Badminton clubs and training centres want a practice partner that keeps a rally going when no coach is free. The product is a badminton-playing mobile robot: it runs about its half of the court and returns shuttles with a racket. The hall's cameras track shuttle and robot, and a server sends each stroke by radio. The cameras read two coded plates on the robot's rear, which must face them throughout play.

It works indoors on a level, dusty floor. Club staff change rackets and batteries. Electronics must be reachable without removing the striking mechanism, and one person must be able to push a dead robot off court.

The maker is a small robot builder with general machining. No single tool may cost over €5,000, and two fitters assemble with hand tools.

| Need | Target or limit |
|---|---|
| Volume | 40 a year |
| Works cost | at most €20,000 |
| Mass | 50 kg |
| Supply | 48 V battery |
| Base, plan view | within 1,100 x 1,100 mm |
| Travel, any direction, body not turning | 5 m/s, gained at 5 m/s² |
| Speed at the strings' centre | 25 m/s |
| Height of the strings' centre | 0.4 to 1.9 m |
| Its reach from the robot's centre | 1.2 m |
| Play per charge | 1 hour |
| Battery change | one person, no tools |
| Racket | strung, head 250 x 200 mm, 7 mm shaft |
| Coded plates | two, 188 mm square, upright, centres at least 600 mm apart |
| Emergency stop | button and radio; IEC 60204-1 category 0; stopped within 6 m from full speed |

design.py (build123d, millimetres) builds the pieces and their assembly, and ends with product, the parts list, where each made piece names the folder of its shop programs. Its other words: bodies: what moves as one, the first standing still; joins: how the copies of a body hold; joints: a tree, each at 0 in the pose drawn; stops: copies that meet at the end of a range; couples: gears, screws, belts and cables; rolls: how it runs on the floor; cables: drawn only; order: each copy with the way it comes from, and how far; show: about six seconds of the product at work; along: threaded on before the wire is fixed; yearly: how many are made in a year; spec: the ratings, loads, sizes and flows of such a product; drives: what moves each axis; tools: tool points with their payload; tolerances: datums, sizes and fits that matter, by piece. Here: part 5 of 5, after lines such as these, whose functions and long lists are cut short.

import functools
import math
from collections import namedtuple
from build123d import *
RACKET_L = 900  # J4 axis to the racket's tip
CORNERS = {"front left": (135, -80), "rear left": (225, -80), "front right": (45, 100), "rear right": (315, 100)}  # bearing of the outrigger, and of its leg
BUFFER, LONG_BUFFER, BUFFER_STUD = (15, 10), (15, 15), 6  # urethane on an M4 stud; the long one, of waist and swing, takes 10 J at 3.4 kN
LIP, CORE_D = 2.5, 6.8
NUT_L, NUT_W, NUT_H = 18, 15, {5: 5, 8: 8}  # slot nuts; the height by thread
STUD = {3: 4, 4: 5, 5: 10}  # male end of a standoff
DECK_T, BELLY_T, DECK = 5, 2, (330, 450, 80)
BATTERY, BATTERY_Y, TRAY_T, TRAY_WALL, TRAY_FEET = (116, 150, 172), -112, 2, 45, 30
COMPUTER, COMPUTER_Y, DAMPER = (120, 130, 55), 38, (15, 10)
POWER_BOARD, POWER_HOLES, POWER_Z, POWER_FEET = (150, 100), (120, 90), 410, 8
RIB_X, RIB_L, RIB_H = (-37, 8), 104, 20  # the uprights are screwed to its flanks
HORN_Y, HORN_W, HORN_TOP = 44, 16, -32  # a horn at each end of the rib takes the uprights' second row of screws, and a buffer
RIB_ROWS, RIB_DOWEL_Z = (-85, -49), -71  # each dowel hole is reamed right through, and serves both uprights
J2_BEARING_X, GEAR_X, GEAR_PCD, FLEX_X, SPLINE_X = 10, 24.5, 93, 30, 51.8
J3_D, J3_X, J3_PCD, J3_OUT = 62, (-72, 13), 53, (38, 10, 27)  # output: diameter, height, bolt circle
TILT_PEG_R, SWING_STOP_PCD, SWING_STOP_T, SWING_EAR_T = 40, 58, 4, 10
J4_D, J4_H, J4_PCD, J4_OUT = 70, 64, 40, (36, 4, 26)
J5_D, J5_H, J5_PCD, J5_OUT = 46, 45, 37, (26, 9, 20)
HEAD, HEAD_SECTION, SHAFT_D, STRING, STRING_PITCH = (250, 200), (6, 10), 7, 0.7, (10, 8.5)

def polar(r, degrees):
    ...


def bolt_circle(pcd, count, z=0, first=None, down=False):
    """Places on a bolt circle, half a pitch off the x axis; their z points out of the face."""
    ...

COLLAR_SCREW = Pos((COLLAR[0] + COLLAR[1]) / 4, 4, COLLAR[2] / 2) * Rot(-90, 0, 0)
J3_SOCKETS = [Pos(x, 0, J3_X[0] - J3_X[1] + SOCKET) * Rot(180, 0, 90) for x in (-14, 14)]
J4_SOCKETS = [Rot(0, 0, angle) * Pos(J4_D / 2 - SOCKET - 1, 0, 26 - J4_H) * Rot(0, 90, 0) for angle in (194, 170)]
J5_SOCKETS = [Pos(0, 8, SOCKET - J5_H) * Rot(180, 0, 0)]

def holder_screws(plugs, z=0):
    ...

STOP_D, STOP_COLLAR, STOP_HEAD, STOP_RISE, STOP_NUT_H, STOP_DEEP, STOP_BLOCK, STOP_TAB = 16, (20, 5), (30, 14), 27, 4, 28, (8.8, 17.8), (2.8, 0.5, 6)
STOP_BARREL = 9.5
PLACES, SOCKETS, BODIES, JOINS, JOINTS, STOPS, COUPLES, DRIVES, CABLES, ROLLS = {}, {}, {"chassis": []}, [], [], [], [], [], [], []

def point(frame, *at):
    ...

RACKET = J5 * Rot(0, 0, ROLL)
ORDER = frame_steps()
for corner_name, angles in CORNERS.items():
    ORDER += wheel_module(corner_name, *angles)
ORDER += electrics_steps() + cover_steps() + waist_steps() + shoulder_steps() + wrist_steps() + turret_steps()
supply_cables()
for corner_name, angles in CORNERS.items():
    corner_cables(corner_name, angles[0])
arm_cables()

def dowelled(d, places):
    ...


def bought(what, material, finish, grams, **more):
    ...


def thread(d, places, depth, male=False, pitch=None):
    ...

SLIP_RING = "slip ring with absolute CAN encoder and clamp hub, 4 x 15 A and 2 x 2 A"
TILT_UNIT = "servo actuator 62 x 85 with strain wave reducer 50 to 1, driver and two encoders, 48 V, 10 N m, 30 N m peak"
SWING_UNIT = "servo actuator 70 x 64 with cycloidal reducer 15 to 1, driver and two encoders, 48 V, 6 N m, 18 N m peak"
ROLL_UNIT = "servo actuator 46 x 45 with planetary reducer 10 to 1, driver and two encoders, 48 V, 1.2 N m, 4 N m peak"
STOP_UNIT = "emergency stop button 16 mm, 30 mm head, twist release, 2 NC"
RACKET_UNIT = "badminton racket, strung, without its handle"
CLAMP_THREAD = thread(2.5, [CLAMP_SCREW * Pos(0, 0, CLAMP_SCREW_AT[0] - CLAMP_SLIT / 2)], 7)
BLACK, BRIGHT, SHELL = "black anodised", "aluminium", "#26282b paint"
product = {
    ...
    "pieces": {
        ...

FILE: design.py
        "Slip ring rotor": bought(SLIP_RING, "brass rings in epoxy", "brass", 14, threads=CLAMP_THREAD),
        "Tilt actuator": bought(TILT_UNIT, "aluminium", BLACK, 560, threads=thread(3, bolt_circle(J3_PCD, 6), 10) + thread(2.5, holder_screws(J3_SOCKETS), 6)),
        "Tilt output": bought(TILT_UNIT, "steel", "bright steel", 90, threads=thread(4, bolt_circle(J3_OUT[2], 6, J3_OUT[1]), 11)),
        "Swing actuator": bought(SWING_UNIT, "aluminium", BLACK, 480, threads=thread(4, bolt_circle(J4_PCD, 4, -J4_H, down=True) + bolt_circle(SWING_STOP_PCD, 6), 10) + thread(2.5, holder_screws(J4_SOCKETS), 6)),
        "Swing output": bought(SWING_UNIT, "steel", "bright steel", 60, threads=thread(3, bolt_circle(J4_OUT[2], 6, J4_OUT[1]), 11)),
        "Roll actuator": bought(ROLL_UNIT, "aluminium", BLACK, 145, threads=thread(3, bolt_circle(J5_PCD, 4), 10) + thread(2.5, holder_screws(J5_SOCKETS), 6)),
        "Roll output": bought(ROLL_UNIT, "aluminium", BRIGHT, 20, threads=thread(2.5, bolt_circle(J5_OUT[2], 4, J5_OUT[1]), 11)),
        "Supply socket": bought("Micro-Fit+ right-angle header, 1 x 6 poles of 12.5 A: two for each rail, and CAN", "nylon", "black plastic", 1.5),
        "Supply plug": bought("Micro-Fit+ latching housing with removable crimp contacts, 1 x 6 poles of 12.5 A", "nylon", "black plastic", 2),
        **{name: bought(what, "nylon", "yellow plastic", grams) for name, what, grams in
           (("Motor socket", "MR30PW-M three-pole socket, 30 A", 2), ("Motor plug", "MR30 three-pole plug, 30 A", 2), ("Waist supply socket", "XT60PW-M socket, 60 A", 6), ("Waist supply plug", "XT60 plug, 60 A", 6),
            ("Waist motor socket", "MR60PW-M three-pole socket, 60 A", 6), ("Waist motor plug", "MR60 three-pole plug, 60 A", 6), ("Wrist plug", "XT30 (2+2) plug, 30 A and CAN", 2))},
        "Cable tie": bought("cable tie 2.5 x 100, nylon, 80 N", "pa66", "black plastic", 0.3, flexible=True),
        "Battery plug": bought("AS150U anti-spark plug, 150 A peak", "nylon", "black plastic", 20),
        "Boom tube": bought("carbon fibre tube 50 x 30 x 2, cut and drilled", "carbon fibre", "#3a3c3e plastic", 265),
        "Extension tube": bought("carbon fibre tube 12 x 1, cut and notched", "carbon fibre", "#55585c plastic", 30),
        "Racket": bought(RACKET_UNIT, "carbon fibre", "#f3dfe6 paint", 50),
        "Main strings": bought(RACKET_UNIT, "nylon", "white plastic", 2),
        "Cross strings": bought(RACKET_UNIT, "nylon", "white plastic", 2),
        "Battery": bought("lithium battery pack 48 V 20 Ah, 13S4P power cells, 100 A, 180 A peak, with handle, protection board and thermistor", "lithium cells in an ABS case", "#3c3f43 plastic", 5200),
        "Battery strap": bought("hook and loop strap 25", "webbing", "black fabric", 20, flexible=True),
        "Computer": bought("fanless industrial computer 24 V 40 W, with two CAN ports, Wi-Fi and inertial sensor", "aluminium", "dark grey paint", 950),
        "Contactor": bought("DC contactor 48 V 100 A, 200 A peak, coil 48 V 2 W", "pa6", "black plastic", 190),
        "Main fuse": bought("MIDI fuse 80 A 58 V in its holder", "pa6", "black plastic", 45),
        "Converter": bought("DC-DC converter 48 V to 24 V, 100 W", "aluminium", BRIGHT, 110),
        "Shunt regulator": bought("shunt regulator 56 V, 70 A peak, 2 kJ a stop, with its braking resistor and cut-out", "aluminium", BRIGHT, 260),
        "Safety relay": bought("safety relay 24 V 3 W, two channels, with force-guided contacts that open at once", "pa6", "yellow plastic", 230),
        "Brake relay": bought("power relay, one normally closed contact, 60 A, makes 120 A, coil 48 V 2 W", "pa6", "black plastic", 55),
        "Brake resistor": bought("aluminium-clad braking resistor 0.47 ohm 75 W, 1.5 kJ a stop, fusible", "aluminium", BRIGHT, 90),
        "Radio stop": bought("radio emergency stop receiver 24 V 1 W, two contacts that also open when the link is lost", "ABS", "grey plastic", 70),
        "Antenna": bought("Wi-Fi puck antenna", "ABS", "dark grey plastic", 12),
        "Stop button": bought(STOP_UNIT, "pa6", "black plastic", 5, threads=thread(16, [Pos(0, 0, -0.5)], STOP_BARREL - 0.5, male=True, pitch=1)),
        "Stop button head": bought(STOP_UNIT, "pa6", "red plastic", 6),
        "Stop button nut": bought(STOP_UNIT, "pa6", "grey plastic", 1.5, threads=thread(16, [Pos(0, 0, -2)], STOP_NUT_H, pitch=1)),
        "Stop contacts": bought(STOP_UNIT, "pa6", "grey plastic", 5),
        **{f"Slot nut M{d}": bought(f"T-slot nut, slot 8, M{d}", "steel", "zinc steel", grams, threads=thread(d, [Pos(0, 0, -1)], LIP + NUT_H[d] - 1)) for d, grams in ((5, 11), (8, 15))},
        **{f"Standoff M5x{length}": bought(f"hexagon standoff M5 x {length}, male-female", "steel", "zinc steel", grams, threads=thread(5, [Location()], STUD[5], male=True) + thread(5, [Pos(0, 0, length)], 10))
           for length, grams in ((35, 17), (80, 39), (110, 54))},
        "Washer": bought("large washer 5.3 x 15 x 1.2", "steel", "zinc steel", 1.5),
        "Post washer": bought("large washer 8.4 x 24 x 2", "steel", "zinc steel", 6.2),
        "Crush sleeve": bought("round spacer M8 x 40, bore 8.4, outside 14", "steel", "zinc steel", 31),
        **{name: bought(f"urethane buffer {d} x {length}, 90 Shore A, stud M4 x 6", "polyurethane rubber on a steel stud", "black rubber", grams, threads=thread(4, [Location()], BUFFER_STUD, male=True))
           for name, (d, length), grams in (("Waist buffer", LONG_BUFFER, 5), ("Swing buffer", LONG_BUFFER, 5), ("Shoulder buffer", BUFFER, 4))},
        "Bumper": bought("urethane bumper sleeve 12 x 6 x 6, 90 Shore A", "polyurethane rubber", "black rubber", 0.6),
        "Tilt peg": bought("hardened dowel pin 6 m6 x 24, steel, ISO 8734", "hardened steel", "ground steel", 5.3),
        "Clamp collar": bought("slit clamp collar 14 x 28 x 8", "aluminium", BRIGHT, 9, threads=thread(3, [COLLAR_SCREW * Pos(0, 0, -4.6)], 7)),
        "Standoff M4x30": bought("hexagon standoff M4 x 30, male-female", "brass", "brass", 10, threads=thread(4, [Location()], 5, male=True) + thread(4, [Pos(0, 0, TRAY_FEET)], 8)),
        "Standoff M3x8": bought("hexagon standoff M3 x 8, male-female", "brass", "brass", 1.6, threads=thread(3, [Location()], 4, male=True) + thread(3, [Pos(0, 0, POWER_FEET)], 6)),
        "Damper": bought("rubber buffer 15 x 10, M4 male-female", "rubber on steel ends", "black rubber", 5, threads=thread(4, [Location()], DECK_T, male=True) + thread(4, [Pos(0, 0, DAMPER[1])], 7)),
        "Port grommet": bought("strain relief grommet for 4 to 5 mm cables in a 7 mm hole", "rubber", "black rubber", 0.3),
        "Shaft seal": bought("radial shaft seal 13 x 22 x 5, NBR", "rubber NBR", "black rubber", 2),
        "Cable bush": bought("split strain relief grommet for a 6 mm cable in a 12 mm hole", "rubber", "black rubber", 2),
        "Cable grommet": bought("split strain relief grommet for three cables in a 20 mm hole", "rubber", "black rubber", 3),
        "Wave key": bought("parallel key DIN 6885 A 4 x 4 x 11", "steel C45", "steel", 1.3),
        **{name: bought("parallel key DIN 6885 A 2 x 2 x 8", "steel C45", "steel", 0.3) for name in ("Brake key", "Waist brake key")},
        "Dowel 5x16": {"bought": "ISO2338 5x16"},
        "Dowel 4x10": {"bought": "ISO2338 4x10"},
        "Dowel 3x14": {"bought": "ISO2338 3x14"},
        "Set screw M4x6": {"bought": "ISO4026 M4x6"},
        "Tapping screw": {"bought": "TAPPING 2.9x9.5"},
        # Cap screws are class 12.9 and button screws 10.9; all that go into metal are set with medium threadlocker
        **{name: {"bought": ("ISO4762 " if name.startswith("Cap") else "ISO7380 ") + name.split()[-1]} for name in PLACES if name.startswith(("Cap screw", "Button screw"))},
    },
    "bodies": BODIES,
    "joins": JOINS,
    "joints": JOINTS,
    "stops": STOPS,
    "couples": COUPLES,
    # The wheels reach 6.4 m/s. Load shifts to one pair as the base speeds up or brakes, so their torque gives 6 m/s2; the base would tip at 9.
    # The waist at 10 rad/s and the swing at 24 rad/s give 31 m/s at the strings; the shoulder then bears up to 92 N m. Such a stroke lasts 0.2 s and takes all of the
    # margin against tipping, so the controller plays it only while the base stands or coasts. The waist's own top speed is for an upright boom.
    # Every arm and steering axis has an absolute encoder on its output. The controller keeps the waist within 150 degrees of ahead, the boom between 10 and 120,
    # and tilt and swing within 110, inside the buffered stops.
    "drives": DRIVES,
    "rolls": {"along": [*polar(1, CORNERS["front left"][1] + 90), 0], "wheels": ROLLS},
    "tools": [{"on": "Racket-1", "at": point(RACKET, 0, 0, RACKET_L - HEAD[0] / 2), "payload_kg": 0.005}],  # a shuttle
    # 48 V, 80 A fuse, 16 mm2: battery, plug (which is the isolator), main fuse, power board; up to 140 A for a second. Ahead of the contactor it feeds the converter (2 A)
    #     and, through the safety relay, the coils of contactor and brake relay and the switched precharge.
    # 48 V behind the contactor, on leads with a CAN pair: a 20 A branch of twice 1.3 mm2 to each corner (steering driver, slip ring, wheel driver; 22 A for the second of a sprint),
    #     30 A of 4 mm2 to the waist driver, 20 A of twice 1.3 mm2 to the arm (shoulder driver, then the tilt, swing and roll actuators in a chain),
    #     and 40 A of 6 mm2 to the shunt regulator, which can take all of the braking power (2.3 kW).
    # 24 V, 4 A: converter to computer, safety relay and radio stop. The computer reaches the power board by two CAN buses, and the court's server by the antenna.
    # Both contacts of the stop button and of the radio stop lie in the safety relay's two channels. It drops contactor and brake relay at once, by wire (IEC 60204-1, stop category 0).
    #     The brake relay's closed contact lays 0.47 ohm across the drives' rail, and the motors brake into it through their switches' own diodes, without firmware or supply:
    #     66 A at first, 7.8 m/s2, and 5 m from top speed. If the fuse blows or the pack trips, the motors feed the rail until the converter drops out at 36 V, and both relays fall likewise.
    #     The spring brakes of waist and shoulder close whenever their supply goes.
    # Every controller and CAN interface is clocked by a 20 MHz crystal of 30 ppm.
    # Each driver board feeds its motor's three phases and reads the encoder ring under it; those of waist and shoulder also release the brake and read the joint's encoder.
    "cables": CABLES,
    "tolerances": {
        "Turntable": dowelled(5, [Pos(RIB_X[1], y, RIB_DOWEL_Z) * Rot(0, 90, 0) for y in (-HORN_Y, HORN_Y)]),
        **{name: dowelled(5, [Pos(x, RIB_DOWEL_Z, face) for x in (-HORN_Y, HORN_Y)]) for name, face in (("Motor upright", RIB_X[0]), ("Gear upright", GEAR_X))},
        "together": [["Hand plate", "Roll upright"], ["Hand plate", "Racket support"]],  # screwed up without dowels, reamed through from below, and kept as a set
    },
    "order": ORDER,
    "show": [
        {"move": {"roll": 600, "waist": -65, "shoulder": 6, "tilt": -23, "swing": -130, "twist": 23}, "seconds": 1.2},
        {"move": {"waist": 10, "shoulder": 0, "tilt": -3, "swing": 6, "twist": 58}, "seconds": 0.5},
        {"move": {"roll": -200, "waist": -85, "shoulder": -32, "tilt": -18, "swing": -120, "twist": -22}, "seconds": 1.3},
        {"move": {"waist": -15, "shoulder": -24, "tilt": -38, "swing": -25, "twist": 3}, "seconds": 0.5},
        {"move": {"roll": 0, "waist": 0, "shoulder": 0, "tilt": 0, "swing": 0, "twist": 0}, "seconds": 1},
        {"move": {corner + " steer": 80 for corner in CORNERS}, "seconds": 0.7},
        {"move": {corner + " steer": 0 for corner in CORNERS}, "seconds": 0.7},
    ],
    "spec": {"grams": 50000, "volts": 48},
}
